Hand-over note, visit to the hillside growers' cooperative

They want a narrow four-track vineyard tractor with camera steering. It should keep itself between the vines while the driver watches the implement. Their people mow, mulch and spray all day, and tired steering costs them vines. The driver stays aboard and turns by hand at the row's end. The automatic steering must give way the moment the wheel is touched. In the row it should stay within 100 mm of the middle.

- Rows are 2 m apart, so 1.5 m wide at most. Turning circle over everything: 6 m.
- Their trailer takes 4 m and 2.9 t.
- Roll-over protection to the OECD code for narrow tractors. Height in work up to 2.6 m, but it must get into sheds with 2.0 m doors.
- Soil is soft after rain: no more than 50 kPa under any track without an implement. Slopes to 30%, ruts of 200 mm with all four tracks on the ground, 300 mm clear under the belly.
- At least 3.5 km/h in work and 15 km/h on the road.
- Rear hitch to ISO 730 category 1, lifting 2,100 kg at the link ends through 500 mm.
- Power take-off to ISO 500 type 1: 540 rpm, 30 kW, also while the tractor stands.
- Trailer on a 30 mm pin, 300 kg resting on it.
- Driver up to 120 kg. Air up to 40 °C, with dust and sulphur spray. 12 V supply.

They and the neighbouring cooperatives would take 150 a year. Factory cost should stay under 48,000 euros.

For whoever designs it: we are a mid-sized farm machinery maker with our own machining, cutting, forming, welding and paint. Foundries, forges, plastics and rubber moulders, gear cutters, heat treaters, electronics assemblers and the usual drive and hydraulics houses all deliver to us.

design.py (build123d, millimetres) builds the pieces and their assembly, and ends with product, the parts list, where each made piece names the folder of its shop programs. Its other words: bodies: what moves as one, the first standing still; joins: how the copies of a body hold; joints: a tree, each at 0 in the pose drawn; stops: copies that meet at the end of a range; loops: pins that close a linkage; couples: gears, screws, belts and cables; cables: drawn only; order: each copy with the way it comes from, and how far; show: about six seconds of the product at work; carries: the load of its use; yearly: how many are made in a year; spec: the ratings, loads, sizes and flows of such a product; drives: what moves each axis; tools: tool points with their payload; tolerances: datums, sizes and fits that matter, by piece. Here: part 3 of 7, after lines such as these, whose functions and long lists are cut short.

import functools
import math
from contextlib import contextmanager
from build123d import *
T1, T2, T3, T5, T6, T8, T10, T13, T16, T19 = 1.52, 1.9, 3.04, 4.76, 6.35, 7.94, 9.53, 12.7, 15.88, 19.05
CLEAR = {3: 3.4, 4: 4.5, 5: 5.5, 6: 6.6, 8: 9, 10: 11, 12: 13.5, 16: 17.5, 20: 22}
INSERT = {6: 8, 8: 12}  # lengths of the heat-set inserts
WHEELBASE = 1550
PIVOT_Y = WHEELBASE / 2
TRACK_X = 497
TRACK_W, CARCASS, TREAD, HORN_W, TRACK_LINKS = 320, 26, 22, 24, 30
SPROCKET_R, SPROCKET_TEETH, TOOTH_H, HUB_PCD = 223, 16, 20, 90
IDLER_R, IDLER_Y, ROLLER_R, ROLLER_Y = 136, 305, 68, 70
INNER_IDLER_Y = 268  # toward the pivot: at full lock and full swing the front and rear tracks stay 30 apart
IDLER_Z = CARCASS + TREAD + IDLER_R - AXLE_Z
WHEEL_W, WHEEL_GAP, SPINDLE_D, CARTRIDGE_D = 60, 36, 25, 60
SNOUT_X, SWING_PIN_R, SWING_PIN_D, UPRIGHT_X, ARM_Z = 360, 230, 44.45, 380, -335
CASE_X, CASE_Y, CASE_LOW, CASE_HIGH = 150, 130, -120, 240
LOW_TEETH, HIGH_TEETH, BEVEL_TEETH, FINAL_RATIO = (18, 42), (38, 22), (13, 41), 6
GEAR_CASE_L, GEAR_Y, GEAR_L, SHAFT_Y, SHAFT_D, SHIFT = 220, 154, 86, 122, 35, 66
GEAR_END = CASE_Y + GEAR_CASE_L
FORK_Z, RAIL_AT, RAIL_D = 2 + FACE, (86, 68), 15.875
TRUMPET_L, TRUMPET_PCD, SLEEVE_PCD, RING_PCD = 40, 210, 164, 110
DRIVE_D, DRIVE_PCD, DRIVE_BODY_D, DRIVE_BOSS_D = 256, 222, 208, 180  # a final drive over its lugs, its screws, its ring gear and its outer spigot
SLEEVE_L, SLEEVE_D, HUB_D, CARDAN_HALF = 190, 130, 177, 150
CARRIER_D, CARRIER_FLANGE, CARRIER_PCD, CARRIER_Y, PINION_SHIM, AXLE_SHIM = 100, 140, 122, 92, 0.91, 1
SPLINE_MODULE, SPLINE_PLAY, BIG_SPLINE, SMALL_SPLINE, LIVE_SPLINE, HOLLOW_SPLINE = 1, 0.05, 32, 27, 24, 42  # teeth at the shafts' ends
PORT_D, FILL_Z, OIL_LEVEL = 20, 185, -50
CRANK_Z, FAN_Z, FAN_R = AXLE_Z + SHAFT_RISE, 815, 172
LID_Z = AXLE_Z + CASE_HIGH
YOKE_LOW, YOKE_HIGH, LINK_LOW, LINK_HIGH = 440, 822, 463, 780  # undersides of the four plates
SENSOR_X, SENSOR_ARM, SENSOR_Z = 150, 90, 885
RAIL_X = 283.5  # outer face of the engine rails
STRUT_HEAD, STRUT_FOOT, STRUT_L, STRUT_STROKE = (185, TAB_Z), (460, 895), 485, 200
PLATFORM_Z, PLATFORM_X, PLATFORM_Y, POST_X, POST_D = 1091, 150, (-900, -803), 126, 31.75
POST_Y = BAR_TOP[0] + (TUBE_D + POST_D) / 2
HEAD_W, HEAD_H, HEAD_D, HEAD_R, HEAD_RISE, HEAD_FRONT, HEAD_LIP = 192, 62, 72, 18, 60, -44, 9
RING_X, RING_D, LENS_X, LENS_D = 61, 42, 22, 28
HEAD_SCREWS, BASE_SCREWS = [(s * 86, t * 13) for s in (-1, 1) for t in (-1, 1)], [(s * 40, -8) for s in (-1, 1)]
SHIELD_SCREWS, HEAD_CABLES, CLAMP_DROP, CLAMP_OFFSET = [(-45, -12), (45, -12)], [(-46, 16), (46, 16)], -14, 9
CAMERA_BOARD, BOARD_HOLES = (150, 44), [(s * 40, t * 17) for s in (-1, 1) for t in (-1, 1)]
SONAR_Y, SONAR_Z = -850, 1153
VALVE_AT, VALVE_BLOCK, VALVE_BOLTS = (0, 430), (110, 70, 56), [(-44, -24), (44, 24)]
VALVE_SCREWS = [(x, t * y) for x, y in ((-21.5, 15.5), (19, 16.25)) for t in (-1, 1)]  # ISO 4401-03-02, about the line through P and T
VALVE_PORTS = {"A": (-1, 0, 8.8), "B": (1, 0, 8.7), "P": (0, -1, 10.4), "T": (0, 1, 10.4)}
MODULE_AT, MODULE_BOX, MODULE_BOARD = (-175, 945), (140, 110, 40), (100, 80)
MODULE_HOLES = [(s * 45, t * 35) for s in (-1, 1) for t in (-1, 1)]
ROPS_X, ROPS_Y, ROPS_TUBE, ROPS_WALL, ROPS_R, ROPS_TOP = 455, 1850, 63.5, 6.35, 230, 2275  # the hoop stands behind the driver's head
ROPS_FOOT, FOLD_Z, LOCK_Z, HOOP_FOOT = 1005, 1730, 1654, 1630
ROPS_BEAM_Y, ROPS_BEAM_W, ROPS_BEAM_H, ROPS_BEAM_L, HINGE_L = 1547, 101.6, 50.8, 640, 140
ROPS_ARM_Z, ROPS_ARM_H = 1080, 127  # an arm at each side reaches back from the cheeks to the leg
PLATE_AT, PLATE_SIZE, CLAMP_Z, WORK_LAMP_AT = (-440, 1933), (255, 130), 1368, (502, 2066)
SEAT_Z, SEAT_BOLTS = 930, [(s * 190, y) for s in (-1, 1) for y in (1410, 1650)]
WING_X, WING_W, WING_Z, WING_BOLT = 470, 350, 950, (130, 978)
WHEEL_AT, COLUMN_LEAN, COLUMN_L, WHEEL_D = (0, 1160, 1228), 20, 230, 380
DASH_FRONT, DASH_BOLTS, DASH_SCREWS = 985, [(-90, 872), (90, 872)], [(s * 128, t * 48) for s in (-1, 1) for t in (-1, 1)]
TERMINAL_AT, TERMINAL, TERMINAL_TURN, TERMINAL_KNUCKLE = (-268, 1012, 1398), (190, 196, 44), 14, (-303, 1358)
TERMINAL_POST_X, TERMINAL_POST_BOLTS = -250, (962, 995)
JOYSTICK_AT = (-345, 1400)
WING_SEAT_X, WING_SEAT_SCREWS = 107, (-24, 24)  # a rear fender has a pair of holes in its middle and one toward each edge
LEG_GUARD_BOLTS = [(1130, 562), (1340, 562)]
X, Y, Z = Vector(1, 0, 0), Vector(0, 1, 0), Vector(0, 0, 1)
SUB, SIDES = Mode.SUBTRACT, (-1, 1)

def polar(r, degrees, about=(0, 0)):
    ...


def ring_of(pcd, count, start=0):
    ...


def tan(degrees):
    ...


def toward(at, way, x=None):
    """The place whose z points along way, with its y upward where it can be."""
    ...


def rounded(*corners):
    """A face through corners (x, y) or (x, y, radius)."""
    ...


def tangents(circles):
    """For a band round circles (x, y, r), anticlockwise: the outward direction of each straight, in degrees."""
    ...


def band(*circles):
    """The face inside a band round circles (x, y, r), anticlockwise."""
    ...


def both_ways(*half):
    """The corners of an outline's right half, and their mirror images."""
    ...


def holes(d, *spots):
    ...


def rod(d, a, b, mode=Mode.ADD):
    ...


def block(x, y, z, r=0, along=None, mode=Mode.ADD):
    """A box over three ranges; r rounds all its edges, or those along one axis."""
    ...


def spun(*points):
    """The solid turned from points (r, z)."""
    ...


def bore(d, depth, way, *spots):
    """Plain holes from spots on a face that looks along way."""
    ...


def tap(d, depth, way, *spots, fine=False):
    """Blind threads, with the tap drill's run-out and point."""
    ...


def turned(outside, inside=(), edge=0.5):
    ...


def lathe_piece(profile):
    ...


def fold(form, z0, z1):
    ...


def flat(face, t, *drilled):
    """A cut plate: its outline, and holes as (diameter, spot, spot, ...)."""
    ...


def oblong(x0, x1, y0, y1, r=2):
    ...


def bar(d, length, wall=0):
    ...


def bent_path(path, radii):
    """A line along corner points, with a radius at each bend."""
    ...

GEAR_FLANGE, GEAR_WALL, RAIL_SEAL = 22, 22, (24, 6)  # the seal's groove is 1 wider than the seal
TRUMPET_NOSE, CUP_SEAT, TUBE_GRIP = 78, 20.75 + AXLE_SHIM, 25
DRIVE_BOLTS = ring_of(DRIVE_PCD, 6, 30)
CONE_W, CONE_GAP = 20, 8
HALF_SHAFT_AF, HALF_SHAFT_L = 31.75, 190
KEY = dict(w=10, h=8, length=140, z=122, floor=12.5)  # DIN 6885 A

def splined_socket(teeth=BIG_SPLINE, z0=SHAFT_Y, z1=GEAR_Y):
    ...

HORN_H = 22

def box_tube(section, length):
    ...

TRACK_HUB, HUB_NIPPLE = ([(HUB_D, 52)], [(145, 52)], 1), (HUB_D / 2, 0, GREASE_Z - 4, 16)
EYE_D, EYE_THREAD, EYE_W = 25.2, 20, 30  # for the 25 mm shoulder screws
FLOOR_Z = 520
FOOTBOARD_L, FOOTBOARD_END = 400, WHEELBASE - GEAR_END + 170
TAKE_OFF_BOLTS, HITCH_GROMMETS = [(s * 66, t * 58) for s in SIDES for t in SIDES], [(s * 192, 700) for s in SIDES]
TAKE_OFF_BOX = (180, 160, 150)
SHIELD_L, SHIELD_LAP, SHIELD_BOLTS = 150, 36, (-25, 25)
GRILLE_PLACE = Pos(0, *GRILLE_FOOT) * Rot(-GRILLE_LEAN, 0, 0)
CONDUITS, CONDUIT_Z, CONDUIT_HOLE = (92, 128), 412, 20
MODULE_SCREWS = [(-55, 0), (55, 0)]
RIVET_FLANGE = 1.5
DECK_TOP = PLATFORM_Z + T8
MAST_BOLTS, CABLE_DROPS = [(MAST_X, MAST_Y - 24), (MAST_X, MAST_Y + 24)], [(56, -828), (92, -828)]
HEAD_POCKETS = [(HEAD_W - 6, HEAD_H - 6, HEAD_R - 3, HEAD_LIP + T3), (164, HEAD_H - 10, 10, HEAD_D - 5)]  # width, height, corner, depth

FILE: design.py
def make_camera_face():
    w, h, r, _ = HEAD_POCKETS[0]
    return flat(oblong(0.3 - w / 2, w / 2 - 0.3, 0.3 - h / 2, h / 2 - 0.3, r), T3, (CLEAR[3], *HEAD_SCREWS, *BOARD_HOLES),
                (36.2, (-RING_X, 0), (RING_X, 0)), (LENS_D - 3.8, (-LENS_X, 0), (LENS_X, 0)))


LAMP_RING = ([(36, 8), (RING_D, 16)], [(32.1, 16)], 0.5)
LENS_HOOD = ([(LENS_D - 4, 8), (LENS_D, 14)], [(16.1, 9), (23, 14)], 0.3)


def make_lamp_ring():
    return lathe_piece(LAMP_RING)


def make_lens_hood():
    return lathe_piece(LENS_HOOD)


def board(size, spots):
    return flat(oblong(-size[0] / 2, size[0] / 2, -size[1] / 2, size[1] / 2, 0), 1.6, (3.2, *spots))


def make_camera_board():
    return board(CAMERA_BOARD, BOARD_HOLES)


def make_cable_shield():
    spots = [(x, HEAD_RISE + y) for x, y in SHIELD_SCREWS]
    return flat(rounded(*both_ways((50, -74, 8), (62, -20, 80), (62, HEAD_RISE, 4))), T5, (CLEAR[4], *spots), (4, *[(x + math.copysign(CLAMP_OFFSET, x), CLAMP_DROP) for x, _ in HEAD_CABLES]))


def clamp_outline():
    """Its notch presses the 6 mm cable against the shield."""
    return (oblong(-16, 6, 0, 18, 1) - band((-CLAMP_OFFSET, -2, 4), (-CLAMP_OFFSET, 1.4, 4))).face()


def make_cable_clamp():
    with BuildPart() as clamp:
        with BuildSketch():
            add(clamp_outline())
        extrude(amount=24)
        bore(CLEAR[4], 19, Y, (0, 18, 12))
    return clamp.part


SONAR_BRACKET = ([(SONAR_Y - 42, DECK_TOP), (SONAR_Y + T3, DECK_TOP), (SONAR_Y + T3, SONAR_Z + 26)], T3, T3)


def make_sensor_bracket():
    with BuildPart() as bracket:
        fold(SONAR_BRACKET, -22, 22)
        fillet(bracket.edges().filter_by(Axis.X).group_by(Axis.Y)[-1] + bracket.edges().filter_by(Axis.Y).group_by(Axis.X)[0], 7)
        bore(CLEAR[10], 4, -Y, (POST_Y, DECK_TOP, 0))
        bore(18.5, 4, -X, (SONAR_Y, SONAR_Z, 0))
    return bracket.part


PORT_Z, GALLERY_D, RISER_D, TEE_THREAD = 28, 6, 7, 12


def port_mouth(port):
    x, y, _ = VALVE_PORTS[port]
    return Vector(x * VALVE_BLOCK[0] / 2, y * VALVE_BLOCK[1] / 2, PORT_Z), Vector(x, y)


def port_depth(port):
    mouth, way = port_mouth(port)
    return mouth.dot(way) - VALVE_PORTS[port][2]

def make_valve_block():
    w, d, h = VALVE_BLOCK
    with BuildPart() as manifold:
        block((-w / 2, w / 2), (-d / 2, d / 2), (0, h))
        for port, (x, y, offset) in VALVE_PORTS.items():
            mouth, way = port_mouth(port)
            tap(16, TEE_THREAD + 2, way, mouth, fine=True)
            for at, out, depth in ((mouth, way, port_depth(port)), (Vector(x * offset, y * offset, h), Z, h - PORT_Z + 5)):
                r = (RISER_D if out == Z else GALLERY_D) / 2
                add(toward(at, out) * spun((0, 1), (r, 1), (r, -depth), (0, -depth - r / tan(59))), mode=SUB)
        tap(5, 10, Z, *[(x, y, h) for x, y in VALVE_SCREWS])
        bore(CLEAR[8], h + 1, Z, *[(x, y, h) for x, y in VALVE_BOLTS])
    return manifold.part


MODULE_CORNERS = [(s * (MODULE_BOX[0] / 2 - 7), t * (MODULE_BOX[1] / 2 - 7)) for s in SIDES for t in SIDES]
GLAND_Z = 26
MODULE_GLANDS = [toward((x, -MODULE_BOX[1] / 2, GLAND_Z), -Y) for x in (-42, -14, 14, 42)] + [toward((MODULE_BOX[0] / 2, y, GLAND_Z), X) for y in (-28, 0, 28)]


def make_module_box():
    w, h, d = MODULE_BOX
    with BuildPart() as box:
        block((-w / 2, w / 2), (-h / 2, h / 2), (0, d), 7, Axis.Z)
        block((3 - w / 2, w / 2 - 3), (3 - h / 2, h / 2 - 3), (3, d), 4, Axis.Z, SUB)
        for spots, size, top in ((MODULE_CORNERS, 10, d), (MODULE_HOLES, 7, 12), (MODULE_SCREWS, 13, 11)):
            for x, y in spots:
                rod(size, (x, y, 1), (x, y, top))
        bore(2.3, 9, Z, *[(x, y, d) for x, y in MODULE_CORNERS], *[(x, y, 12) for x, y in MODULE_HOLES])
        bore(7, 10, -Z, *[(x, y, 0) for x, y in MODULE_SCREWS])
        add([at * Pos(0, 0, -4) * Solid.make_cylinder(6.15, 5) for at in MODULE_GLANDS], mode=SUB)
    return box.part


def make_module_lid():
    return flat(oblong(-MODULE_BOX[0] / 2, MODULE_BOX[0] / 2, -MODULE_BOX[1] / 2, MODULE_BOX[1] / 2, 7), T3, (CLEAR[3], *MODULE_CORNERS))


def make_steering_board():
    return board(MODULE_BOARD, MODULE_HOLES)


SENSOR_POST_L = SENSOR_Z - LINK_HIGH - T19


def make_sensor_post():
    with BuildPart() as post:
        add(bar(15.875, SENSOR_POST_L))
        tap(8, 14, -Z, (0, 0, 0))
        tap(6, 14, Z, (0, 0, SENSOR_POST_L))
    return post.part


# ---------------------------------------------------------------- driver's place

FRAME_Z = LID_Z + T19
ROPS_SECTION = dict(type="box", w=ROPS_TUBE, h=ROPS_TUBE, wall=ROPS_WALL, r=12)
ROPS_BEAM, ROPS_ARM = ROPS_SECTION | dict(w=ROPS_BEAM_W, h=ROPS_BEAM_H), ROPS_SECTION | dict(h=ROPS_ARM_H)
ROPS_LEG_L, ROPS_ARM_L = HOOP_FOOT - 6 - ROPS_FOOT, ROPS_Y - ROPS_TUBE / 2 - ROPS_BEAM_Y + ROPS_BEAM_W / 2
PLATE_SCREWS = [(-ROPS_X, PLATE_AT[1] + z) for z in (-45, 45)]
LAMP_TAB_SCREWS = [(ROPS_X, WORK_LAMP_AT[1] - drop) for drop in (90, 60)]


def roll_bar_cheek(*windows):
    top = ROPS_ARM_Z + ROPS_ARM_H / 2 + 22
    half = [(305, FRAME_Z, 30), (335, 895, 30), (WING_X + 165, 940, 8), (WING_X + 165, 998, 8), (ROPS_X + 66, 998, 15), (ROPS_X + 54, top, 15),
            (ROPS_X - 60, top, 15), (250, SEAT_Z, 40)]
    with BuildPart() as cheek:
        with BuildSketch():
            add(rounded(*both_ways(*half)))
            for window in windows:
                add(window, mode=SUB)
            holes(8, *[(s * WING_X + t * WING_BOLT[0], WING_BOLT[1]) for s in SIDES for t in SIDES])
        extrude(amount=T13)
    return cheek.part


def make_roll_bar_cheek():
    return roll_bar_cheek()


def make_roll_bar_rear_cheek():  # the arms pass through it
    w, h = ROPS_TUBE / 2 + 0.15, ROPS_ARM_H / 2 + 0.15
    return roll_bar_cheek(*[Pos(s * ROPS_X, ROPS_ARM_Z) * oblong(-w, w, -h, h, ROPS_ARM["r"]) for s in SIDES])


def make_roll_bar_arm():
    return box_tube(ROPS_ARM, ROPS_ARM_L)


def make_seat_rail():
    return flat(oblong(-22, 22, SEAT_BOLTS[0][1] - 20, SEAT_BOLTS[1][1] + 20, 6), T10, (CLEAR[8], *[(0, y) for _, y in SEAT_BOLTS[:2]]))


def make_roll_bar_leg():
    return box_tube(ROPS_SECTION, ROPS_LEG_L)


def make_roll_bar_beam():  # closes the two cheeks to a box
    return box_tube(ROPS_BEAM, ROPS_BEAM_L)


HINGE_IN = ROPS_TUBE / 2 + 0.15
HINGE_OUT = HINGE_IN + T6
HINGE = (both_ways((-HINGE_OUT, 31), (-HINGE_OUT, -HINGE_OUT)), T6, 7)


def make_roll_bar_hinge():
    """Its web lies behind the leg: it keeps the hoop from falling forward, and carries it when it is folded back."""
    with BuildPart() as hinge:
        fold(HINGE, -HINGE_L, 28)
        block((-50, 50), (-50, HINGE[2] + 0.5 - HINGE_IN), (-ROPS_TUBE / 2 - 0.05, 40), mode=SUB)
        bore(16.5, 2 * HINGE_OUT + 1, X, (HINGE_OUT, 0, 0), (HINGE_OUT, 0, LOCK_Z - FOLD_Z))
    return hinge.part


def make_hinge_pad():
    """On the hoop's foot; it closes the hinge in front."""
    return flat(oblong(-HINGE_OUT, HINGE_OUT, FOLD_Z - HINGE_L + 10, FOLD_Z - ROPS_TUBE / 2, 3), T5)


ROLL_BAR_PATH = [(s * ROPS_X, 0, z) for s, z in ((-1, HOOP_FOOT), (-1, ROPS_TOP), (1, ROPS_TOP), (1, HOOP_FOOT))]


def make_roll_bar():
    with BuildPart() as hoop:
        with BuildLine():
            FilletPolyline(*ROLL_BAR_PATH, radius=ROPS_R)
        with BuildSketch(Plane(ROLL_BAR_PATH[0])):
            RectangleRounded(ROPS_TUBE, ROPS_TUBE, ROPS_SECTION["r"])
            RectangleRounded(ROPS_TUBE - 2 * ROPS_WALL, ROPS_TUBE - 2 * ROPS_WALL, ROPS_SECTION["r"] - ROPS_WALL, mode=SUB)
        sweep()
        bore(16.5, 2 * ROPS_X + ROPS_TUBE + 1, X, *[(ROPS_X + ROPS_TUBE / 2, 0, z) for z in (FOLD_Z, LOCK_Z)])
        bore(CLEAR[6], ROPS_TUBE + 1, -Y, *[(x, -ROPS_TUBE / 2, z) for x, z in PLATE_SCREWS + LAMP_TAB_SCREWS])
    return hoop.part


def make_number_plate():
    (x, z), (w, h) = PLATE_AT, PLATE_SIZE
    return flat(oblong(x - w / 2, x + w / 2, z - h / 2, z + h / 2, 8), T1, (CLEAR[6], *PLATE_SCREWS))


def make_lamp_tab():
    return flat(band((*LAMP_TAB_SCREWS[0], 12), (*WORK_LAMP_AT, 14), (ROPS_X, WORK_LAMP_AT[1] - 10, 16)), T5, (CLEAR[6], *LAMP_TAB_SCREWS), (CLEAR[8], WORK_LAMP_AT))


CLAMP_BOLTS = [(s * 36, t * 28) for s in SIDES for t in SIDES]


def make_leg_clamp():
    return flat(oblong(-44, 44, -39, 39, 4), T5, (CLEAR[6], *CLAMP_BOLTS))


WING = ([(0, 46), (0, 0), (190, 0), (385, -165)], T5, 7)
WING_ROOT = ROPS_BEAM_Y - ROPS_BEAM_W / 2 - T13
WING_REACH, BOX_SHIFT = WING_ROOT - JOYSTICK_AT[1], WING_X - WING_SEAT_X + JOYSTICK_AT[0]  # to the pairs of holes; from a control box's middle to its screws


def make_rear_fender():
    with BuildPart() as wing:
        fold(WING, -WING_W / 2, WING_W / 2)
        bore(CLEAR[8], 6, -X, *[(0, WING_BOLT[1] - WING_Z, s * WING_BOLT[0]) for s in SIDES])
        bore(CLEAR[6], 6, -Y, *[(WING_REACH + y, 0, s * WING_SEAT_X) for y in WING_SEAT_SCREWS for s in (-1, 0, 1)])
    return wing.part


def make_leg_guard():
    """The fender's inner wall, from the footboard up, between the driver's leg and the track"""
    (knee, _), (toe, drop) = WING[0][2:]
    top = [(WING_ROOT - 14, WING_Z), (WING_ROOT - knee, WING_Z, WING[2]), (WING_ROOT - toe, WING_Z + drop)]
    low = [(WING_ROOT - toe, FLOOR_Z + 14, 10), (FOOTBOARD_END + 50, FLOOR_Z + 14, 10), (FOOTBOARD_END + 50, 690, 30), (WING_ROOT - 14, 725, 10)]
    return flat(rounded(*top, *low), T3, (CLEAR[8], *LEG_GUARD_BOLTS))


COLUMN_WAY = Vector(0, *polar(1, 90 - COLUMN_LEAN))
DECK = toward(Vector(WHEEL_AT) - COLUMN_WAY * COLUMN_L, COLUMN_WAY, X)
DASH_BACK = WHEELBASE - GEAR_END + T6
UNIT_SCREWS = ring_of(82, 4, 45)


def deck_z(y):
    return DECK.position.Z + (DECK.position.Y - y) * tan(COLUMN_LEAN)


DASH_PLATE = ([(DASH_BACK, 846), (DASH_BACK, deck_z(DASH_BACK)), (DASH_FRONT, deck_z(DASH_FRONT)), (DASH_FRONT, 945)], T6, 11)
SIDEWAYS = Plane.YZ.location
DASH_H, STOP_AT, KEY_AT, GAUGE_AT = 90, (-88, -4), (-58, 28), (85, 0)
SWITCHES = {"Stop button": STOP_AT, "Key switch": KEY_AT, "Throttle knob": (46, 35), "Indicator switch": (46, -35), "Reverser switch": (-46, -35), "Take-off switch": (-104, 34)}


def make_dash_plate():
    deck, (path, t, r) = SIDEWAYS.inverse() * DECK, DASH_PLATE
    with BuildPart() as plate:
        fold(([*path[:2], (1010, deck_z(1010))], t, r), -160, 160)
        fold(([(1100, deck_z(1100)), *path[2:]], t, r), TERMINAL_POST_X - 20, -160)
        for d, spots in ((52, [(0, 0)]), (CLEAR[8], UNIT_SCREWS), (CLEAR[4], DASH_SCREWS), (24, [STOP_AT, KEY_AT, GAUGE_AT])):
            add([deck * Pos(x, y, -8) * Solid.make_cylinder(d / 2, 9) for x, y in spots], mode=SUB)
        bore(CLEAR[12], 8, X, *[(DASH_BACK, z, x) for x, z in DASH_BOLTS])
        bore(CLEAR[8], 8, -X, *[(DASH_FRONT, z, TERMINAL_POST_X) for z in TERMINAL_POST_BOLTS])
    return plate.part


def make_dash_cover():
    with BuildPart() as cover:
        for wall, mode in ((0, Mode.ADD), (3, SUB)):
            block((wall - 145, 145 - wall), (wall - 75, 75 - wall), (-40, DASH_H - wall), 24 - wall, mode=mode)
        block((-150, 150), (-80, 80), (-50, 0), mode=SUB)
        for x, y in DASH_SCREWS:
            rod(10, (x, y, 0), (x, y, 16))
            block((x, math.copysign(143, x)), (y - 2, y + 2), (0, 15))
        bore(3.4, 13, -Z, *[(x, y, 0) for x, y in DASH_SCREWS])
        for d, at in ((52, (0, 0)), (52.4, GAUGE_AT), *[(22.4, at) for at in SWITCHES.values()]):
            bore(d, 5, Z, (*at, DASH_H))
    return cover.part


TERMINAL_PLACE = toward(TERMINAL_AT, (*polar(1, 90 - TERMINAL_TURN), 0))
TERMINAL_SCREWS = [(s * (TERMINAL[0] / 2 - 18), t * (TERMINAL[1] / 2 - 30)) for s in SIDES for t in SIDES]
BEZEL_T, BEZEL_BOSS, BUZZER_AT, TERMINAL_GLAND, SCREEN = 8, 7, (-38, -52), 52, (132, 100)


def terminal_outline(inset=0):
    w, h = TERMINAL[0] / 2 - inset, TERMINAL[1] / 2 - inset
    return rounded((-w, -h, 16 - inset), (w, -h, 16 - inset), (w, h - 9, 14 - inset), (0, h + 2, 420), (-w, h - 9, 14 - inset))


def make_terminal_case():
    depth, (x, z) = TERMINAL[2] - BEZEL_T, TERMINAL_KNUCKLE
    own = TERMINAL_PLACE.inverse()
    with BuildPart() as case:
        with BuildSketch():
            add(terminal_outline())
        extrude(amount=depth)
        fillet(case.edges().group_by(Axis.Z)[0], 7)
        add(own * Solid.extrude(Plane.YZ.offset(x - 15) * rounded((DASH_FRONT, z - 18), (1030, z - 18), (1030, z + 88), (1010, z + 88), (DASH_FRONT, z + 24)), X * 34))
        add(Solid.extrude(Pos(0, 0, 4) * terminal_outline(3), Z * depth), mode=SUB)
        for u, v in TERMINAL_SCREWS:
            rod(14, (u, v, 2), (u, v, depth - BEZEL_BOSS))
        bore(9, depth - BEZEL_BOSS - 4, -Z, *[(u, v, 0) for u, v in TERMINAL_SCREWS])
        bore(CLEAR[4], depth, -Z, *[(u, v, 0.5) for u, v in TERMINAL_SCREWS])
        bore(24, 6, -Z, (*BUZZER_AT, 0))
        block((-62, -12), (-6, 38), (-1, 0.8), mode=SUB)  # the rating plate's recess
        bore(12.3, 5, -Y, (TERMINAL_GLAND, -TERMINAL[1] / 2, 21))
        add(own * toward((x, DASH_FRONT, z), Y) * Solid.make_cylinder(4.5, 20), mode=SUB)
    return case.part


def make_terminal_bezel():
    with BuildPart() as bezel:
        with BuildSketch():
            add(terminal_outline())
            RectangleRounded(SCREEN[0] - 12, SCREEN[1] - 12, 3, mode=SUB)
        extrude(amount=BEZEL_T)
        chamfer(bezel.edges().group_by(Axis.Z)[-1], 2)
        for u, v in TERMINAL_SCREWS:
            rod(12, (u, v, -BEZEL_BOSS), (u, v, 0))
        bore(3.4, BEZEL_BOSS + 6.5, -Z, *[(u, v, -BEZEL_BOSS) for u, v in TERMINAL_SCREWS])
    return bezel.part


def make_terminal_post():
    x, (kx, kz) = TERMINAL_POST_X, TERMINAL_KNUCKLE
    with BuildPart() as post:
        with BuildSketch():
            add(rounded((x - 13, 945, 3), (x + 13, 945, 3), (x + 13, 1288, 10), (kx + 14, kz - 18, 10), (kx + 14, kz + 15, 6), (kx - 14, kz + 15, 6),
                        (kx - 14, kz - 28, 10), (x - 13, 1276, 10)))
            holes(CLEAR[8], TERMINAL_KNUCKLE, *[(x, z) for z in TERMINAL_POST_BOLTS])
        extrude(amount=T19)
    return post.part


# ---------------------------------------------------------------- standard parts

HEXAGON = {6: (10, 4, 5.2, 7), 8: (13, 5.3, 6.8, 9.2), 10: (16, 6.4, 8.4, 11.4), 12: (18, 7.5, 10.8, 14.4), 16: (24, 10, 14.8, 19.6),
           20: (30, 12.5, 18, 24)}  # across flats; heights of head, nut and locking nut
WASHERS = {6: (6.4, 12, 1.6), 8: (8.4, 16, 1.6), 10: (10.5, 20, 2), 12: (13, 24, 2.5), 16: (17, 30, 3)}


def hexagon(af, z0, z1, mode=Mode.ADD):
    add(Solid.extrude(Face(Wire.make_polygon([(*p, z0) for p in ring_of(af / math.cos(math.pi / 6), 6)])), Z * (z1 - z0)), mode=mode)


def screw(d, length, head, socket=0):
    """A shank under a round head (r, z), ..., with a hexagon socket."""
    with BuildPart() as piece:
        add(spun((0, -length), (0.4 * d, -length), (d / 2, 0.1 * d - length), (d / 2, min(head[0][1], 0)), *head, (0, head[-1][1])))
        if socket:
            hexagon(socket, head[-1][1] - 0.4 * d, head[-1][1], SUB)
    return piece.part


def hexagon_bolt(d, length):
    with BuildPart() as piece:
        add(spun((0, -length), (0.45 * d, -length), (d / 2, 0.05 * d - length), (d / 2, 0), (0, 0)))
        hexagon(HEXAGON[d][0], 0, HEXAGON[d][1])
    return piece.part


def cap_screw(d, length):
    r = {3: 2.75, 4: 3.5, 5: 4.25, 6: 5, 8: 6.5}.get(d, 0.75 * d)
    return screw(d, length, [(r, 0), (r, d)], 0.8 * d)


def button_screw(d, length):
    r = (0.95 if d < 6 else 0.875) * d
    return screw(d, length, [(r, 0), (r, 0.08 * d), (0.78 * r, 0.36 * d), (0.42 * d, 0.55 * d)], 0.62 * d)


def tapping_screw(d, length):
    return screw(d, length, [(0.95 * d, 0), (0.95 * d, 0.48 * d), (0.62 * d, 0.82 * d)], 0.5 * d)


def shoulder_screw(d, length):
    thread, long, head, high = {8: (6, 11, 13, 5.5), 25: (20, 27, 36, 16)}[d]  # ISO 7379
    with BuildPart() as piece:
        add(spun((0, -length - long), (thread / 2, -length - long), (thread / 2, -length), (d / 2 - 0.02, -length), (d / 2 - 0.02, 0), (head / 2, 0), (head / 2, high), (0, high)))
        hexagon(d / 2, high / 3, high, SUB)
    return piece.part


def nut(d, height=None):
    with BuildPart() as piece:
        hexagon(HEXAGON[d][0], 0, height or HEXAGON[d][2])
        rod(d, (0, 0, 0), (0, 0, 30), SUB)
    return piece.part


def thin_nut(d):
    return nut(d, d / 2)


def lock_nut(d):
    af, _, body, top = HEXAGON[d]
    with BuildPart() as piece:
        hexagon(af, 0, body)
        add(spun((0, body), (0.47 * af, body), (0.4 * af, top), (0, top)))
        rod(d, (0, 0, 0), (0, 0, top), SUB)
    return piece.part


def make_flange_nut():
    with BuildPart() as piece:
        add(spun((0, 0), (21.4, 0), (21.4, 3), (14, 6), (14, 20), (0, 20)))
        hexagon(30, 3, 16)
        rod(20, (0, 0, 0), (0, 0, 20), SUB)
    return piece.part


def make_core_plug():
    r, depth = RAIL_SEAL[0] / 2, RAIL_SEAL[1] - 0.5
    with BuildPart() as plug:
        add(spun((0, 0), (r - 1, 0), (r, 1), (r, depth), (r - 1.2, depth), (r - 1.2, 1.2), (0, 1.2)))
    return plug.part


def sleeve(inside, outside, length, z=0):
    with BuildPart() as piece:
        add(spun((inside / 2, z), (outside / 2, z), (outside / 2, z + length), (inside / 2, z + length)))
    return piece.part


def washer(d):
    return sleeve(*WASHERS[d])


def insert(d):
    return sleeve(d, d + 1, INSERT[d], -INSERT[d])


def stud(d, length):
    with BuildPart() as piece:
        rod(d, (0, 0, -length), (0, 0, 0))
    return piece.part


def make_cable_gland():
    with BuildPart() as gland:
        add(spun((0, -8), (6, -8), (6, 5.5), (8.35, 5.5), (8.35, 16), (6, 22), (0, 22)))
        hexagon(15, 0, 3.5)
        rod(6.5, (0, 0, -8), (0, 0, 22), SUB)
    return gland.part


def cable_bush(d):
    """The camera's reaches through base and housing, and closes on its cable."""
    wall, length = (1.5, 12) if d == 9 else (1.2, 8)
    with BuildPart() as bush:
        add(spun((d / 2 - wall, 1.5), (d / 2 + 2, 1.5), (d / 2 + 2, 0), (d / 2, 0), (d / 2, 1 - length), (d / 2 - 0.5, -length), (d / 2 - wall, -length)))
    return bush.part


CONDUIT_D, CONDUIT_ROOT, CONDUIT_BORE, CONDUIT_PITCH, CONDUIT_R = 15.6, 13.6, 12.6, 4, 25


def conduit_path():
    """From a grommet of the platform to one in the grille, about the former."""
    (x, y), mouth = CABLE_DROPS[0], GRILLE_PLACE * toward((CONDUITS[0], 0, CONDUIT_Z), -Y)
    corners = [Vector(x, y, DECK_TOP + 3), Vector(x, y, PLATFORM_Z - 16), *[(mouth * Pos(0, 0, out)).position for out in (36, -10)]]
    return bent_path([p - Vector(x, y, DECK_TOP) for p in corners], [CONDUIT_R] * 2)


def make_conduit():
    path = conduit_path()
    ribs = [Plane(path @ (at / path.length), z_dir=path % (at / path.length)) for at in range(1, int(path.length) - 2, CONDUIT_PITCH)]
    with BuildPart() as conduit:
        with BuildSketch(Plane(path @ 0, z_dir=path % 0)):
            Circle(CONDUIT_ROOT / 2)
            Circle(CONDUIT_BORE / 2, mode=SUB)
        sweep(path=path)
        add([rib.location * sleeve(CONDUIT_ROOT - 0.5, CONDUIT_D, CONDUIT_PITCH / 2) for rib in ribs])
    return conduit.part


def make_rivet_nut():
    with BuildPart() as piece:
        add(spun((4, RIVET_FLANGE), (7.5, RIVET_FLANGE), (7.5, 0), (5.5, 0), (5.5, -16), (4, -16)))
    return piece.part


def make_standoff():
    with BuildPart() as standoff:
        hexagon(5.5, 0, STANDOFF_L)
        rod(3, (0, 0, 0), (0, 0, STANDOFF_L), SUB)
    return standoff.part


STANDOFF_L = 25
BEARINGS = {"6210": (50, 90, 20), "6306": (30, 72, 19), "30209": (45, 85, 20.75), "32010": (50, 80, CONE_W), "6008": (40, 68, 15), "6206": (30, 62, 16)}


def bearing_ring(number, outer):
    """The rolling elements are drawn as a ridge on the inner ring."""
    inside, outside, width = BEARINGS[number]
    r, play, edge = inside / 2 + 0.18 * (outside - inside), 0.03 * outer, (outside if outer else inside) / 2
    with BuildPart() as ring:
        lead = edge - 1 if outer else edge + 1
        add(spun((edge, 1), (lead, 0), (r + play, 0), (r + play, width / 4 - play), (r + 6 + play, width / 4 - play), (r + 6 + play, 3 * width / 4 + play),
                 (r + play, 3 * width / 4 + play), (r + play, width), (lead, width), (edge, width - 1)))
    return ring.part


def make_shaft_seal():
    with BuildPart() as seal:
        add(spun((36, 0), (36, 8), (26.5, 8), (25, 3), (26.5, 1), (28, 1), (28, 6), (34, 6), (34, 0)))
    return seal.part


def make_input_seal():
    with BuildPart() as seal:
        add(spun((36, 0), (36, 5), (16.5, 5), (15, 2), (16.5, 1), (18, 1), (18, 3.5), (34, 3.5), (34, 0)))
    return seal.part


def make_pinion_nut():
    with BuildPart() as ring:
        add(spun((25, 0), (30, 0), (35, 2.5), (35, 11), (25, 11)))
        add([Rot(0, 0, 90 * k) * Solid.make_box(4, 6, 11, Plane((32.5, -3, 0))) for k in range(4)], mode=SUB)
    return ring.part


def make_cable_ferrule():
    with BuildPart() as ferrule:
        rod(10, (0, 0, -12), (0, 0, 26))
        hexagon(13, 16, 24)
        rod(8, (0, 0, -12), (0, 0, 26), SUB)
    return ferrule.part


def make_rail_seal():
    """Its lips are drawn free: groove and rail squeeze them by 12%."""
    r, width = RAIL_SEAL[0] / 2, RAIL_SEAL[1] - 1
    with BuildPart() as seal:
        add(spun((r + 0.28, 1), (r, width - 1.5), (r, width), (8.4, width), (RAIL_D / 2 - 0.28, 1), (9, 0), (10, 3), (11, 0)))
    return seal.part


def make_key():
    return flat(band(*[(s * (KEY["length"] - KEY["w"]) / 2, 0, KEY["w"] / 2) for s in SIDES]), KEY["h"])


def make_grease_nipple():
    with BuildPart() as nipple:
        add(spun((0, -5.5), (3, -5.5), (3, 3), (2.2, 5), (2.2, 6.5), (3.25, 8), (2, 10.5), (0, 10.5)))
        hexagon(7, 0, 3)
    return nipple.part


PLUG_L = 12


def make_oil_plug():
    with BuildPart() as plug:
        rod(PORT_D, (0, 0, -PLUG_L), (0, 0, 0))
        hexagon(10, -6, 0, SUB)
    return plug.part


def make_breather_plug():
    with BuildPart() as plug:
        add(spun((0, -PLUG_L), (PORT_D / 2, -PLUG_L), (PORT_D / 2, 12), (14, 12), (14, 22), (10, 26), (0, 26)))
        hexagon(24, 3, 12)
    return plug.part


# ---------------------------------------------------------------- bought units of the drive line

HALF_SHAFT_X, CAGE_END, CONE, STUB_D = 40, 93, (55, 88), 50.01


def make_differential():
    slope, seat = BEVEL_TEETH[0] / BEVEL_TEETH[1], CASE_X - TRUMPET_NOSE
    end = [(22.51, CAGE_END), (22.51, seat), (28, seat), (28, seat - 4), (48, seat - 16)]
    with BuildPart() as cage:
        add(spun((0, CAGE_END), *end, (48, 48), (CONE[1], 48), *[(r, r * slope + 0.8) for r in (CONE[1], 48)], *[(r, -z) for r, z in end[::-1]], (0, -CAGE_END)))
        for s in SIDES:
            hexagon(HALF_SHAFT_AF + 0.1, s * HALF_SHAFT_X, s * CAGE_END, SUB)
    return cage.part


def make_bevel_pinion():
    slope = BEVEL_TEETH[0] / BEVEL_TEETH[1]
    with BuildPart() as pinion:
        add(spun((0, CONE[0]), *[(y * slope, y) for y in CONE], (30, CONE[1] + 1), (30, CARRIER_Y), (STUB_D / 2, CARRIER_Y), (STUB_D / 2, GEAR_Y), (0, GEAR_Y)))
        splined_socket()
    return pinion.part


DRIVE_X = CASE_X + TRUMPET_L
DRIVE_L, SNOUT_END, HUB_FACE = SNOUT_X - DRIVE_X, 445 - DRIVE_X, TRACK_X - T19 / 2 - DRIVE_X
DRIVE_GRIP, RING_NUT_Z, SUN_COUPLING, HUB_FLANGE_D = DRIVE_L - T19, DRIVE_L + TRACK_HUB[0][0][1] + 8.2, 50, 122  # the ring nut passes over the hub's flange
BRAKE_PORT = toward((*polar(DRIVE_BODY_D / 2 + 10, 60), 30), polar(1, 60))


def make_final_drive():
    """Brake discs of 180 lie at its inner end. Behind them are a sun of 12, three planets of 24 and a ring of 60 teeth, module 3, 45 wide."""
    body, boss = DRIVE_BODY_D / 2, DRIVE_BOSS_D / 2
    with BuildPart() as housing:
        add(spun((28.5, -7.5), (44.95, -7.5), (44.95, 0), (body, 0), (body, DRIVE_GRIP), (boss, DRIVE_GRIP), (boss, DRIVE_L), (SLEEVE_D / 2, DRIVE_L), (SLEEVE_D / 2, SNOUT_END),
                 (35.05, SNOUT_END), (35.05, DRIVE_L - 3.5), (21.05, DRIVE_L - 3.5), (21.05, SUN_COUPLING), (28.5, SUN_COUPLING)))
        for x, y in DRIVE_BOLTS:
            rod(DRIVE_D - DRIVE_PCD, (x, y, 0), (x, y, DRIVE_GRIP))
        rod(16, BRAKE_PORT.position, (BRAKE_PORT * Pos(0, 0, -14)).position)
        bore(CLEAR[16], DRIVE_GRIP + 1, Z, *[(x, y, DRIVE_GRIP) for x, y in DRIVE_BOLTS])
    return housing.part


def make_final_drive_sun():
    with BuildPart() as sun:
        add(spun((0, -6), (28.45, -6), (28.45, SUN_COUPLING - 0.1), (21, SUN_COUPLING - 0.1), (21, DRIVE_L + 26), (0, DRIVE_L + 26)))
        hexagon(HALF_SHAFT_AF + 0.1, -6, HALF_SHAFT_X + HALF_SHAFT_L - DRIVE_X, SUB)
    return sun.part


def make_final_drive_hub():
    with BuildPart() as hub:
        add(spun((0, DRIVE_L + 26.1), (21.05, DRIVE_L + 26.1), (21.05, DRIVE_L - 3.4), (35, DRIVE_L - 3.4), (35, SNOUT_END + 0.1), (45, SNOUT_END + 0.1), (45, SNOUT_END + 6), (36, SNOUT_END + 10), (36, HUB_FACE - 24),
                 (HUB_FLANGE_D / 2, HUB_FACE - 24), (HUB_FLANGE_D / 2, HUB_FACE), (20, HUB_FACE), (20, HUB_FACE + 18), (0, HUB_FACE + 18)))
        bore(16, 24, Z, *[(x, y, HUB_FACE) for x, y in ring_of(HUB_PCD, 6)])
    return hub.part


BRAKE_PIVOT, BRAKE_ARM, BRAKE_THROW, BRAKE_ANCHOR = Vector(0, -150, 100), 50, 36, 2  # the parking brake's cam lever, under a rear final drive


def make_brake_bracket():
    lug = -DRIVE_D / 2
    with BuildPart() as bracket:
        block((-14, 14), (BRAKE_PIVOT.Y - 14, lug), (BRAKE_PIVOT.Z - 16, BRAKE_PIVOT.Z + 16))
        block((-14, 14), (lug - 8, lug), (BRAKE_ANCHOR, BRAKE_PIVOT.Z))
        block((-14, 14), (BRAKE_PIVOT.Y - BRAKE_ARM - 14, lug), (BRAKE_ANCHOR, BRAKE_ANCHOR + 12))
        block((-6.1, 6.1), (BRAKE_PIVOT.Y - 15, lug - 8), (BRAKE_PIVOT.Z - 20, BRAKE_PIVOT.Z + 20), mode=SUB)
        rod(12, BRAKE_PIVOT - X * 7, BRAKE_PIVOT + X * 7)
        bore(8.5, 13, -Z, (0, BRAKE_PIVOT.Y - BRAKE_ARM, BRAKE_ANCHOR))
    return bracket.part


def make_brake_arm():
    with BuildPart() as arm:
        with BuildSketch(Plane.YZ):
            add(band((0, 0, 13), (-BRAKE_ARM, 0, 8)))
            holes(12.1, (0, 0))
        extrude(amount=6, both=True)
    return arm.part


def make_ring_nut():
    with BuildPart() as ring:
        add(turned([(175, 21)], [(SLEEVE_D, 21)], 1))
        add([Rot(0, 0, 90 * k) * Solid.make_box(10, 12, 21, Plane((82.5, -6, 0))) for k in range(4)], mode=SUB)
    return ring.part


YOKE_Y, CROSS_D, CROSS_R = GEAR_END + 12, 24, 44
YOKE_L = PIVOT_Y - CARDAN_HALF - YOKE_Y
# The size of the joints, and the diameters of stub and tube and across the sliding bar's flats: for the axles, and for the take-off
AXLE_CARDAN, TAKE_OFF_CARDAN = (1, STUB_D, 54, 36), (0.7, 40.01, 32, 22)


def fork(place, size):
    """The two ears of a universal joint about the place's x, on a bridge toward its -z."""
    ears = Solid.extrude(Plane.YZ.offset(-CROSS_R) * rounded((-19, -58), (19, -58), (19, 19, 18.9), (-19, 19, 18.9)), X * 2 * CROSS_R)
    ears -= [Solid.make_box(60, 60, 70, Plane((-30, -30, -41))), Solid.make_cylinder(CROSS_D / 2 + 0.03, 100, Plane((-50, 0, 0), z_dir=X))]
    add(place * ears.solid().scale(size, about=(0, 0, 0)))


def cardan_yoke(size, stub, *_):
    with BuildPart() as yoke:
        rod(stub, (0, 0, 0), (0, 0, YOKE_L - 50 * size))
        fork(Pos(0, 0, YOKE_L), size)
        splined_socket(SMALL_SPLINE, 0, 46)
    return yoke.part


def cardan_cross(size, *_):
    with BuildPart() as cross:
        for way in (X * size, Y * size):
            rod(CROSS_D * size, way * -CROSS_R, way * CROSS_R)
            rod((CROSS_D + 4) * size, way * -29.95, way * 29.95)
    return cross.part


def cardan_tube(size, _, d, flats):
    with BuildPart() as tube:
        fork(Rot(0, 0, 90) * Rot(180, 0, 0), size)
        rod(d, (0, 0, 50 * size), (0, 0, 190))
        hexagon(flats + 0.1, 60 * size, 190, SUB)
    return tube.part


def cardan_bar(size, *sizes):
    with BuildPart() as piece:
        fork(Rot(0, 0, 90) * Rot(180, 0, 0), size)
        hexagon(sizes[-1], 50 * size, 212)
    return piece.part


# The take-off unit lies along z, which points forward from the rear axle; x points down
TAKE_OFF_FACE, TAKE_OFF_GRIP, TAKE_OFF_COLLAR = -CASE_Y - T19, 53, (64, 14)
TAKE_OFF_END = TAKE_OFF_FACE - TAKE_OFF_BOX[2]
TAKE_OFF_TIP, TAKE_OFF_MID = TAKE_OFF_END - 96, (TAKE_OFF_FACE + TAKE_OFF_END) / 2
TAKE_OFF_TAPS = {s: [(x, s * TAKE_OFF_BOX[0] / 2, TAKE_OFF_END + SHIELD_LAP / 2) for x in SHIELD_BOLTS] for s in SIDES}
TAKE_OFF_PORTS = {s: Vector(20, s * (TAKE_OFF_BOX[0] / 2 + 12), TAKE_OFF_FACE - 26) for s in SIDES}  # the clutch valve's plug and its oil
TAKE_OFF_DRAIN, REDUCER_AT = TAKE_OFF_PORTS[-1] + X * 26, TAKE_OFF_PORTS[-1] + (0, -26, -40)

def make_take_off_case():
    """Its spigot is centred in the axle case's bearing seat."""
    (w, h, _), spots = TAKE_OFF_BOX, [(y, x, TAKE_OFF_END) for x, y in TAKE_OFF_BOLTS]
    with BuildPart() as case:
        block((-h / 2, h / 2), (-w / 2, w / 2), (TAKE_OFF_END, TAKE_OFF_FACE), 20, Axis.Z)
        add(spun((0, TAKE_OFF_FACE), (44.98, TAKE_OFF_FACE), (44.98, 11 - CASE_Y), (44, 12 - CASE_Y), (0, 12 - CASE_Y)))
        rod(TAKE_OFF_COLLAR[0], (0, 0, TAKE_OFF_END - TAKE_OFF_COLLAR[1]), (0, 0, TAKE_OFF_END))
        rod(18, *TAKE_OFF_PORTS.values())
        rod(18, TAKE_OFF_DRAIN, TAKE_OFF_DRAIN + Y * 20)
        rod(26, REDUCER_AT, REDUCER_AT + Y * 50)  # the reducing valve's cartridge
        rod(50.1, (0, 0, TAKE_OFF_TIP), (0, 0, 0), SUB)
        rod(120.2, (0, 0, TAKE_OFF_END + 19.9), (0, 0, TAKE_OFF_FACE - 19.9), SUB)
        bore(CLEAR[12], TAKE_OFF_BOX[2], -Z, *spots)
        bore(19, TAKE_OFF_BOX[2] - TAKE_OFF_GRIP, -Z, *spots)
        for s, taps in TAKE_OFF_TAPS.items():
            bore(8, 16, Y * s, *taps)
    return case.part


def make_take_off_input():
    """With the clutch's drum."""
    with BuildPart() as shaft:
        rod(120, (0, 0, TAKE_OFF_MID + 0.05), (0, 0, TAKE_OFF_FACE - 20))
        rod(STUB_D, (0, 0, TAKE_OFF_FACE - 20), (0, 0, GEAR_Y))
        splined_socket()
    return shaft.part


def make_take_off_cap():
    """It grips the case's collar, and stands clear of the stub."""
    r, mouth, floor = TAKE_OFF_COLLAR[0] / 2, TAKE_OFF_END - 1, TAKE_OFF_TIP - 5
    with BuildPart() as cap:
        add(spun((0, floor - 3), (r, floor - 3), (r + 3, floor), (r + 3, mouth), (r - 0.4, mouth), (r - 0.4, floor), (0, floor)))
    return cap.part


def make_take_off_shaft():
    """Its end is ISO 500 type 1: 34.9 mm over six splines, with the locking groove 38 from the tip. Its ring gear holds it in the case; the planets' carrier stands still, so it turns against the input."""
    tip = TAKE_OFF_TIP
    with BuildPart() as shaft:
        add(spun((0, tip), (15.5, tip), (17.45, tip + 3), (17.45, tip + 78), (25, tip + 80), (25, TAKE_OFF_END + 20), (0, TAKE_OFF_END + 20)))
        rod(120, (0, 0, TAKE_OFF_END + 20), (0, 0, TAKE_OFF_MID - 0.05))
        add(Pos(0, 0, tip + 38) * Solid.make_torus(14.7 + 6.8, 6.8), mode=SUB)
        for k in range(6):
            add(Rot(0, 0, 60 * k) * Solid.extrude(Pos(0, 0, tip) * rounded((14.2, -3), (19, -5.8), (19, 5.8), (14.2, 3)), Z * 76), mode=SUB)
    return shaft.part


# ---------------------------------------------------------------- rubber track and its axles

TRACK_WHEELS = [(0, 0, SPROCKET_R), (-INNER_IDLER_Y, IDLER_Z, IDLER_R), (IDLER_Y, IDLER_Z, IDLER_R)]


def track_band(out):
    return band(*[(y, z, r + out) for y, z, r in TRACK_WHEELS])


def track_station(s):
    """The place at s along the track's inner face from the top: x along it, y inward, z across."""
    out, runs = tangents(TRACK_WHEELS), []
    for k, wheel in enumerate(TRACK_WHEELS):
        onward = TRACK_WHEELS[(k + 1) % 3]
        runs.append((wheel, out[k - 1], (out[k] - out[k - 1]) % 360, math.dist(polar(wheel[2], out[k], wheel), polar(onward[2], out[k], onward))))
    s = (s + math.radians(runs[0][2] / 2) * SPROCKET_R) % track_band(0).outer_wire().length
    for wheel, start, wrap, straight in runs:
        arc = math.radians(wrap) * wheel[2]
        if s <= arc + straight + 1e-6:
            angle = start + wrap * min(s / arc, 1)
            return Pos(*polar(wheel[2], angle, wheel)) * Rot(0, 0, angle + 90) * Pos(max(s - arc, 0), 0)
        s -= arc + straight


def make_rubber_track():
    pitch, half = track_band(0).outer_wire().length / TRACK_LINKS, TRACK_W / 2
    bars = [[(-18, half), (-18, 96), (6, 18), (38, 18), (18, 96), (18, half)], [(-18, half), (-18, 118), (-28, 108), (-28, 62), (24, 62), (24, 108), (18, 118), (18, half)]]
    horn, slot = Solid.extrude(Pos(0, 0, -HORN_W / 2) * rounded((-24, -8), (24, -8), (13, HORN_H), (-13, HORN_H)), Z * HORN_W), T19 / 2 + 0.2
    tread, horns, windows = [], [], []
    for k in range(TRACK_LINKS):
        windows.append(track_station(k * pitch) * Solid.make_box(46, CARCASS + 12, 2 * slot, Plane((-23, -CARCASS - 2, -slot))))
        for s in SIDES:
            horns.append(track_station((k + 0.5) * pitch) * Pos(0, 0, s * (slot + HORN_W / 2)) * horn)
            plan = [(u, s * w) for u, w in bars[(k + (s > 0)) % 2]]
            foot, top = ([(u * f, y, w) for u, w in plan] for f, y in ((1.25, 8 - CARCASS), (0.8, -CARCASS - TREAD)))
            tread.append(track_station((k + 0.25 * s) * pitch) * Solid.make_loft([Wire.make_polygon(foot), Wire.make_polygon(top)], ruled=True))
    with BuildPart() as track:
        with BuildSketch():
            add(track_band(CARCASS))
            add(track_band(0), mode=SUB)
        extrude(amount=half, both=True)
        add(tread + horns)
        add(windows, mode=SUB)
        extrude(Pos(0, 0, -half) * track_band(CARCASS + TREAD + 0.01), TRACK_W, Z, mode=Mode.INTERSECT)
        rod(2 * (SPROCKET_R + TOOTH_H + 0.1), (0, 0, -slot), (0, 0, slot), SUB)  # one groove where the sprocket's teeth drive the steel links
    return track.part


CARTRIDGE_NUT, CARTRIDGE_NECK = T19 / 2 + 8, 56  # the tensioning screw bears on the plain neck


def make_axle_cartridge():
    end = WHEEL_GAP - 0.1
    with BuildPart() as housing:
        add(spun((20.05, -end), (CARTRIDGE_D / 2, -end), (CARTRIDGE_D / 2, -CARTRIDGE_NUT), (37, -CARTRIDGE_NUT), (37, -T19 / 2), (CARTRIDGE_D / 2, -T19 / 2),
                 (CARTRIDGE_D / 2, CARTRIDGE_NUT), (CARTRIDGE_NECK / 2, CARTRIDGE_NUT), (CARTRIDGE_NECK / 2, end), (20.05, end)))
    return housing.part


def make_cartridge_nut():
    with BuildPart() as ring:
        add(turned([(75, 7.5)], [(CARTRIDGE_D, 7.5)]))
        add([Rot(0, 0, 90 * k) * Solid.make_box(5, 7, 8, Plane((34.5, -3.5, 0))) for k in range(4)], mode=SUB)
    return ring.part


SPINDLE_END = WHEEL_GAP + WHEEL_W + 26


def make_axle_spindle():
    end = [(20, WHEEL_GAP), (SPINDLE_D / 2, WHEEL_GAP), (SPINDLE_D / 2, WHEEL_GAP + WHEEL_W - 4), (10, WHEEL_GAP + WHEEL_W - 4), (10, SPINDLE_END), (0, SPINDLE_END)]
    with BuildPart() as spindle:
        add(spun(*[(r, -z) for r, z in end[::-1]], *end))
    return spindle.part


# ---------------------------------------------------------------- rams, valve and sensors

RAM_FLOOR, RAM_GLAND, PISTON = 55, 80, 25


def ram_ports(size):
    return [Vector(0, size["tube"] / 2 + 8, z) for z in (RAM_FLOOR + 14, size["closed"] - RAM_GLAND - 4)]


def ram_tube(size):
    """From the base pin along z; the pin lies along x."""
    top = size["closed"] - RAM_FLOOR
    with BuildPart() as tube:
        rod(size["base_pin"] + 28, (-EYE_W / 2, 0, 0), (EYE_W / 2, 0, 0))
        block((-EYE_W / 2, EYE_W / 2), (-18, 18), (0, 46))
        rod(size["tube"], (0, 0, 45), (0, 0, top))
        for port in ram_ports(size):
            rod(20, (0, 0, port.Z), port)
        if size.get("vented"):
            rod(24, port, port + Y * 10)  # the rod side's breather
        rod(size["bore"], (0, 0, RAM_FLOOR), (0, 0, size["closed"] - RAM_GLAND), SUB)
        rod(size["rod"] + 0.1, (0, 0, RAM_FLOOR), (0, 0, top), SUB)
        rod(size["base_pin"] + 0.1, (-EYE_W, 0, 0), (EYE_W, 0, 0), SUB)
    return tube.part


def ram_rod(size):
    end = RAM_FLOOR - size["closed"]
    with BuildPart() as piece:
        rod(53, (-EYE_W / 2, 0, 0), (EYE_W / 2, 0, 0))
        block((-EYE_W / 2, EYE_W / 2), (-14, 14), (-46, 0))
        rod(size["rod"], (0, 0, -44), (0, 0, end))
        rod(size["bore"] - 0.1, (0, 0, end), (0, 0, end + PISTON))
        rod(25.1, (-EYE_W, 0, 0), (EYE_W, 0, 0), SUB)
    return piece.part


def strut_eye(way):
    """At the origin, with its pin along x and its neck along way times z."""
    rod(16, (-5, 0, 0), (5, 0, 0))
    block((-5, 5), (-6.4, 6.4), (0, 20 * way))
    rod(8.1, (-6, 0, 0), (6, 0, 0), SUB)


STRUT_GLAND = 256


def make_hood_strut():
    with BuildPart() as tube:
        strut_eye(1)
        rod(18, (0, 0, 20), (0, 0, STRUT_GLAND + 6))
        rod(14, (0, 0, STRUT_GLAND - STRUT_STROKE - PISTON), (0, 0, STRUT_GLAND), SUB)
        rod(8.1, (0, 0, STRUT_GLAND), (0, 0, STRUT_GLAND + 6), SUB)
    return tube.part


def make_hood_strut_rod():
    with BuildPart() as piece:
        strut_eye(-1)
        rod(8, (0, 0, -20), (0, 0, STRUT_GLAND - STRUT_L))
        rod(13.9, (0, 0, STRUT_GLAND - STRUT_L), (0, 0, STRUT_GLAND - STRUT_L - PISTON))
    return piece.part


VALVE_H, COIL_X = 42, 78


def make_steering_valve():
    with BuildPart() as valve:
        block((-33, 33), (-23, 23), (0, VALVE_H), 3, Axis.Z)
        rod(19, (-112, 0, 23), (112, 0, 23))
        for s in SIDES:
            rod(40, (s * 52, 0, 23), (s * 104, 0, 23))
            block((s * COIL_X - 13, s * COIL_X + 13), (-13, 13), (38, 68), 3, Axis.Z)
        bore(CLEAR[5], VALVE_H, Z, *[(x, y, VALVE_H) for x, y in VALVE_SCREWS])
        bore(6, 12, -Z, *[(x * offset, y * offset, 0) for x, y, offset in VALVE_PORTS.values()])
    return valve.part


TEE_Z, TEE_ARM = 22, 22


def make_tee_fitting():
    with BuildPart() as tee:
        rod(16, (0, 0, -TEE_THREAD), (0, 0, TEE_Z + 8))
        hexagon(21, 0, 9)
        rod(14, (-TEE_ARM, 0, TEE_Z), (TEE_ARM, 0, TEE_Z))
        rod(7, (0, 0, -TEE_THREAD), (0, 0, TEE_Z), SUB)
        rod(8, (-TEE_ARM, 0, TEE_Z), (TEE_ARM, 0, TEE_Z), SUB)
    return tee.part


SENSOR_H = SENSOR_Z - YOKE_HIGH - T19


def make_angle_sensor():
    with BuildPart() as sensor:
        add(flat(band((-27, 0, 7), (0, 0, 19), (27, 0, 7), (0, 0, 19)), 5, (CLEAR[5], (-27, 0), (27, 0))))
        rod(38, (0, 0, 0), (0, 0, 28))
        rod(14, (0, 0, 16), (0, -34, 16))
        rod(10.05, (0, 0, 8), (0, 0, 28), SUB)
        rod(14, (0, 0, 8), (0, 0, 12), SUB)
    return sensor.part


def make_sensor_lever():
    with BuildPart() as lever:
        add(spun((0, 8.05), (6.9, 8.05), (6.9, 11.95), (5, 11.95), (5, SENSOR_H - 4), (0, SENSOR_H - 4)))
        with BuildSketch(Plane.XY.offset(SENSOR_H - 8)):
            add(band((0, 0, 10), (0, SENSOR_ARM, 8)))
            holes(6, (0, SENSOR_ARM))
        extrude(amount=8)
    return lever.part


def make_sensor_link():
    return flat(band((0, 0, 9), (SENSOR_X, 0, 9)), T10, (8.2, (0, 0), (SENSOR_X, 0)))


# ---------------------------------------------------------------- engine, radiator and battery

# Three cylinders of 92 bore and 110 stroke, 104 apart, under a deck 266 above the crank. Behind the flywheel lies the reverser, whose two wet clutches the pedal
# slips. Its output is hollow: through it the crankshaft's own stub drives the take-off
BELL_Y, BLOCK_Y, BELT_Y, BELT_W, FOOT_X = -280, -640, -668, 20, RAIL_X - T13
CYLINDERS, ENGINE_DECK, BLOCK_X = [(BELL_Y + BLOCK_Y) / 2 + 104 * k for k in (-1, 0, 1)], CRANK_Z + 266, 112
FLYWHEEL_Y, FLYWHEEL_D, SHUTTLE_D, BELL_FLANGE, QUILL_D = BELL_Y + 50, 320, 230, 22, 32
PULLEYS = [(0, CRANK_Z, 52), (175, 850, 30), (0, FAN_Z, 38)]  # crank, alternator and fan: x, z, radius
DOWEL_SLOT = 13.5  # the flange has a round hole for one dowel, and for the other a slot that points at the first
STARTER_AT, PUMP_AT, SILENCER_AT, CLEANER_AT, TURBO_AT = (-210, 700), (205, 715), (-195, 935), (192, 958), (-180, 1058)
MANIFOLD_D, MANIFOLD_AT, MANIFOLD_Y = 44, (-128, ENGINE_DECK + 42), (CYLINDERS[0] - 24, CYLINDERS[-1] + 24)
TURBINE_D, TURBINE_Y, JACKET_T = 96, (-480, -440), 10


def along_y(d, at, y0, y1, mode=Mode.ADD):
    rod(d, (at[0], y0, at[1]), (at[0], y1, at[1]), mode)
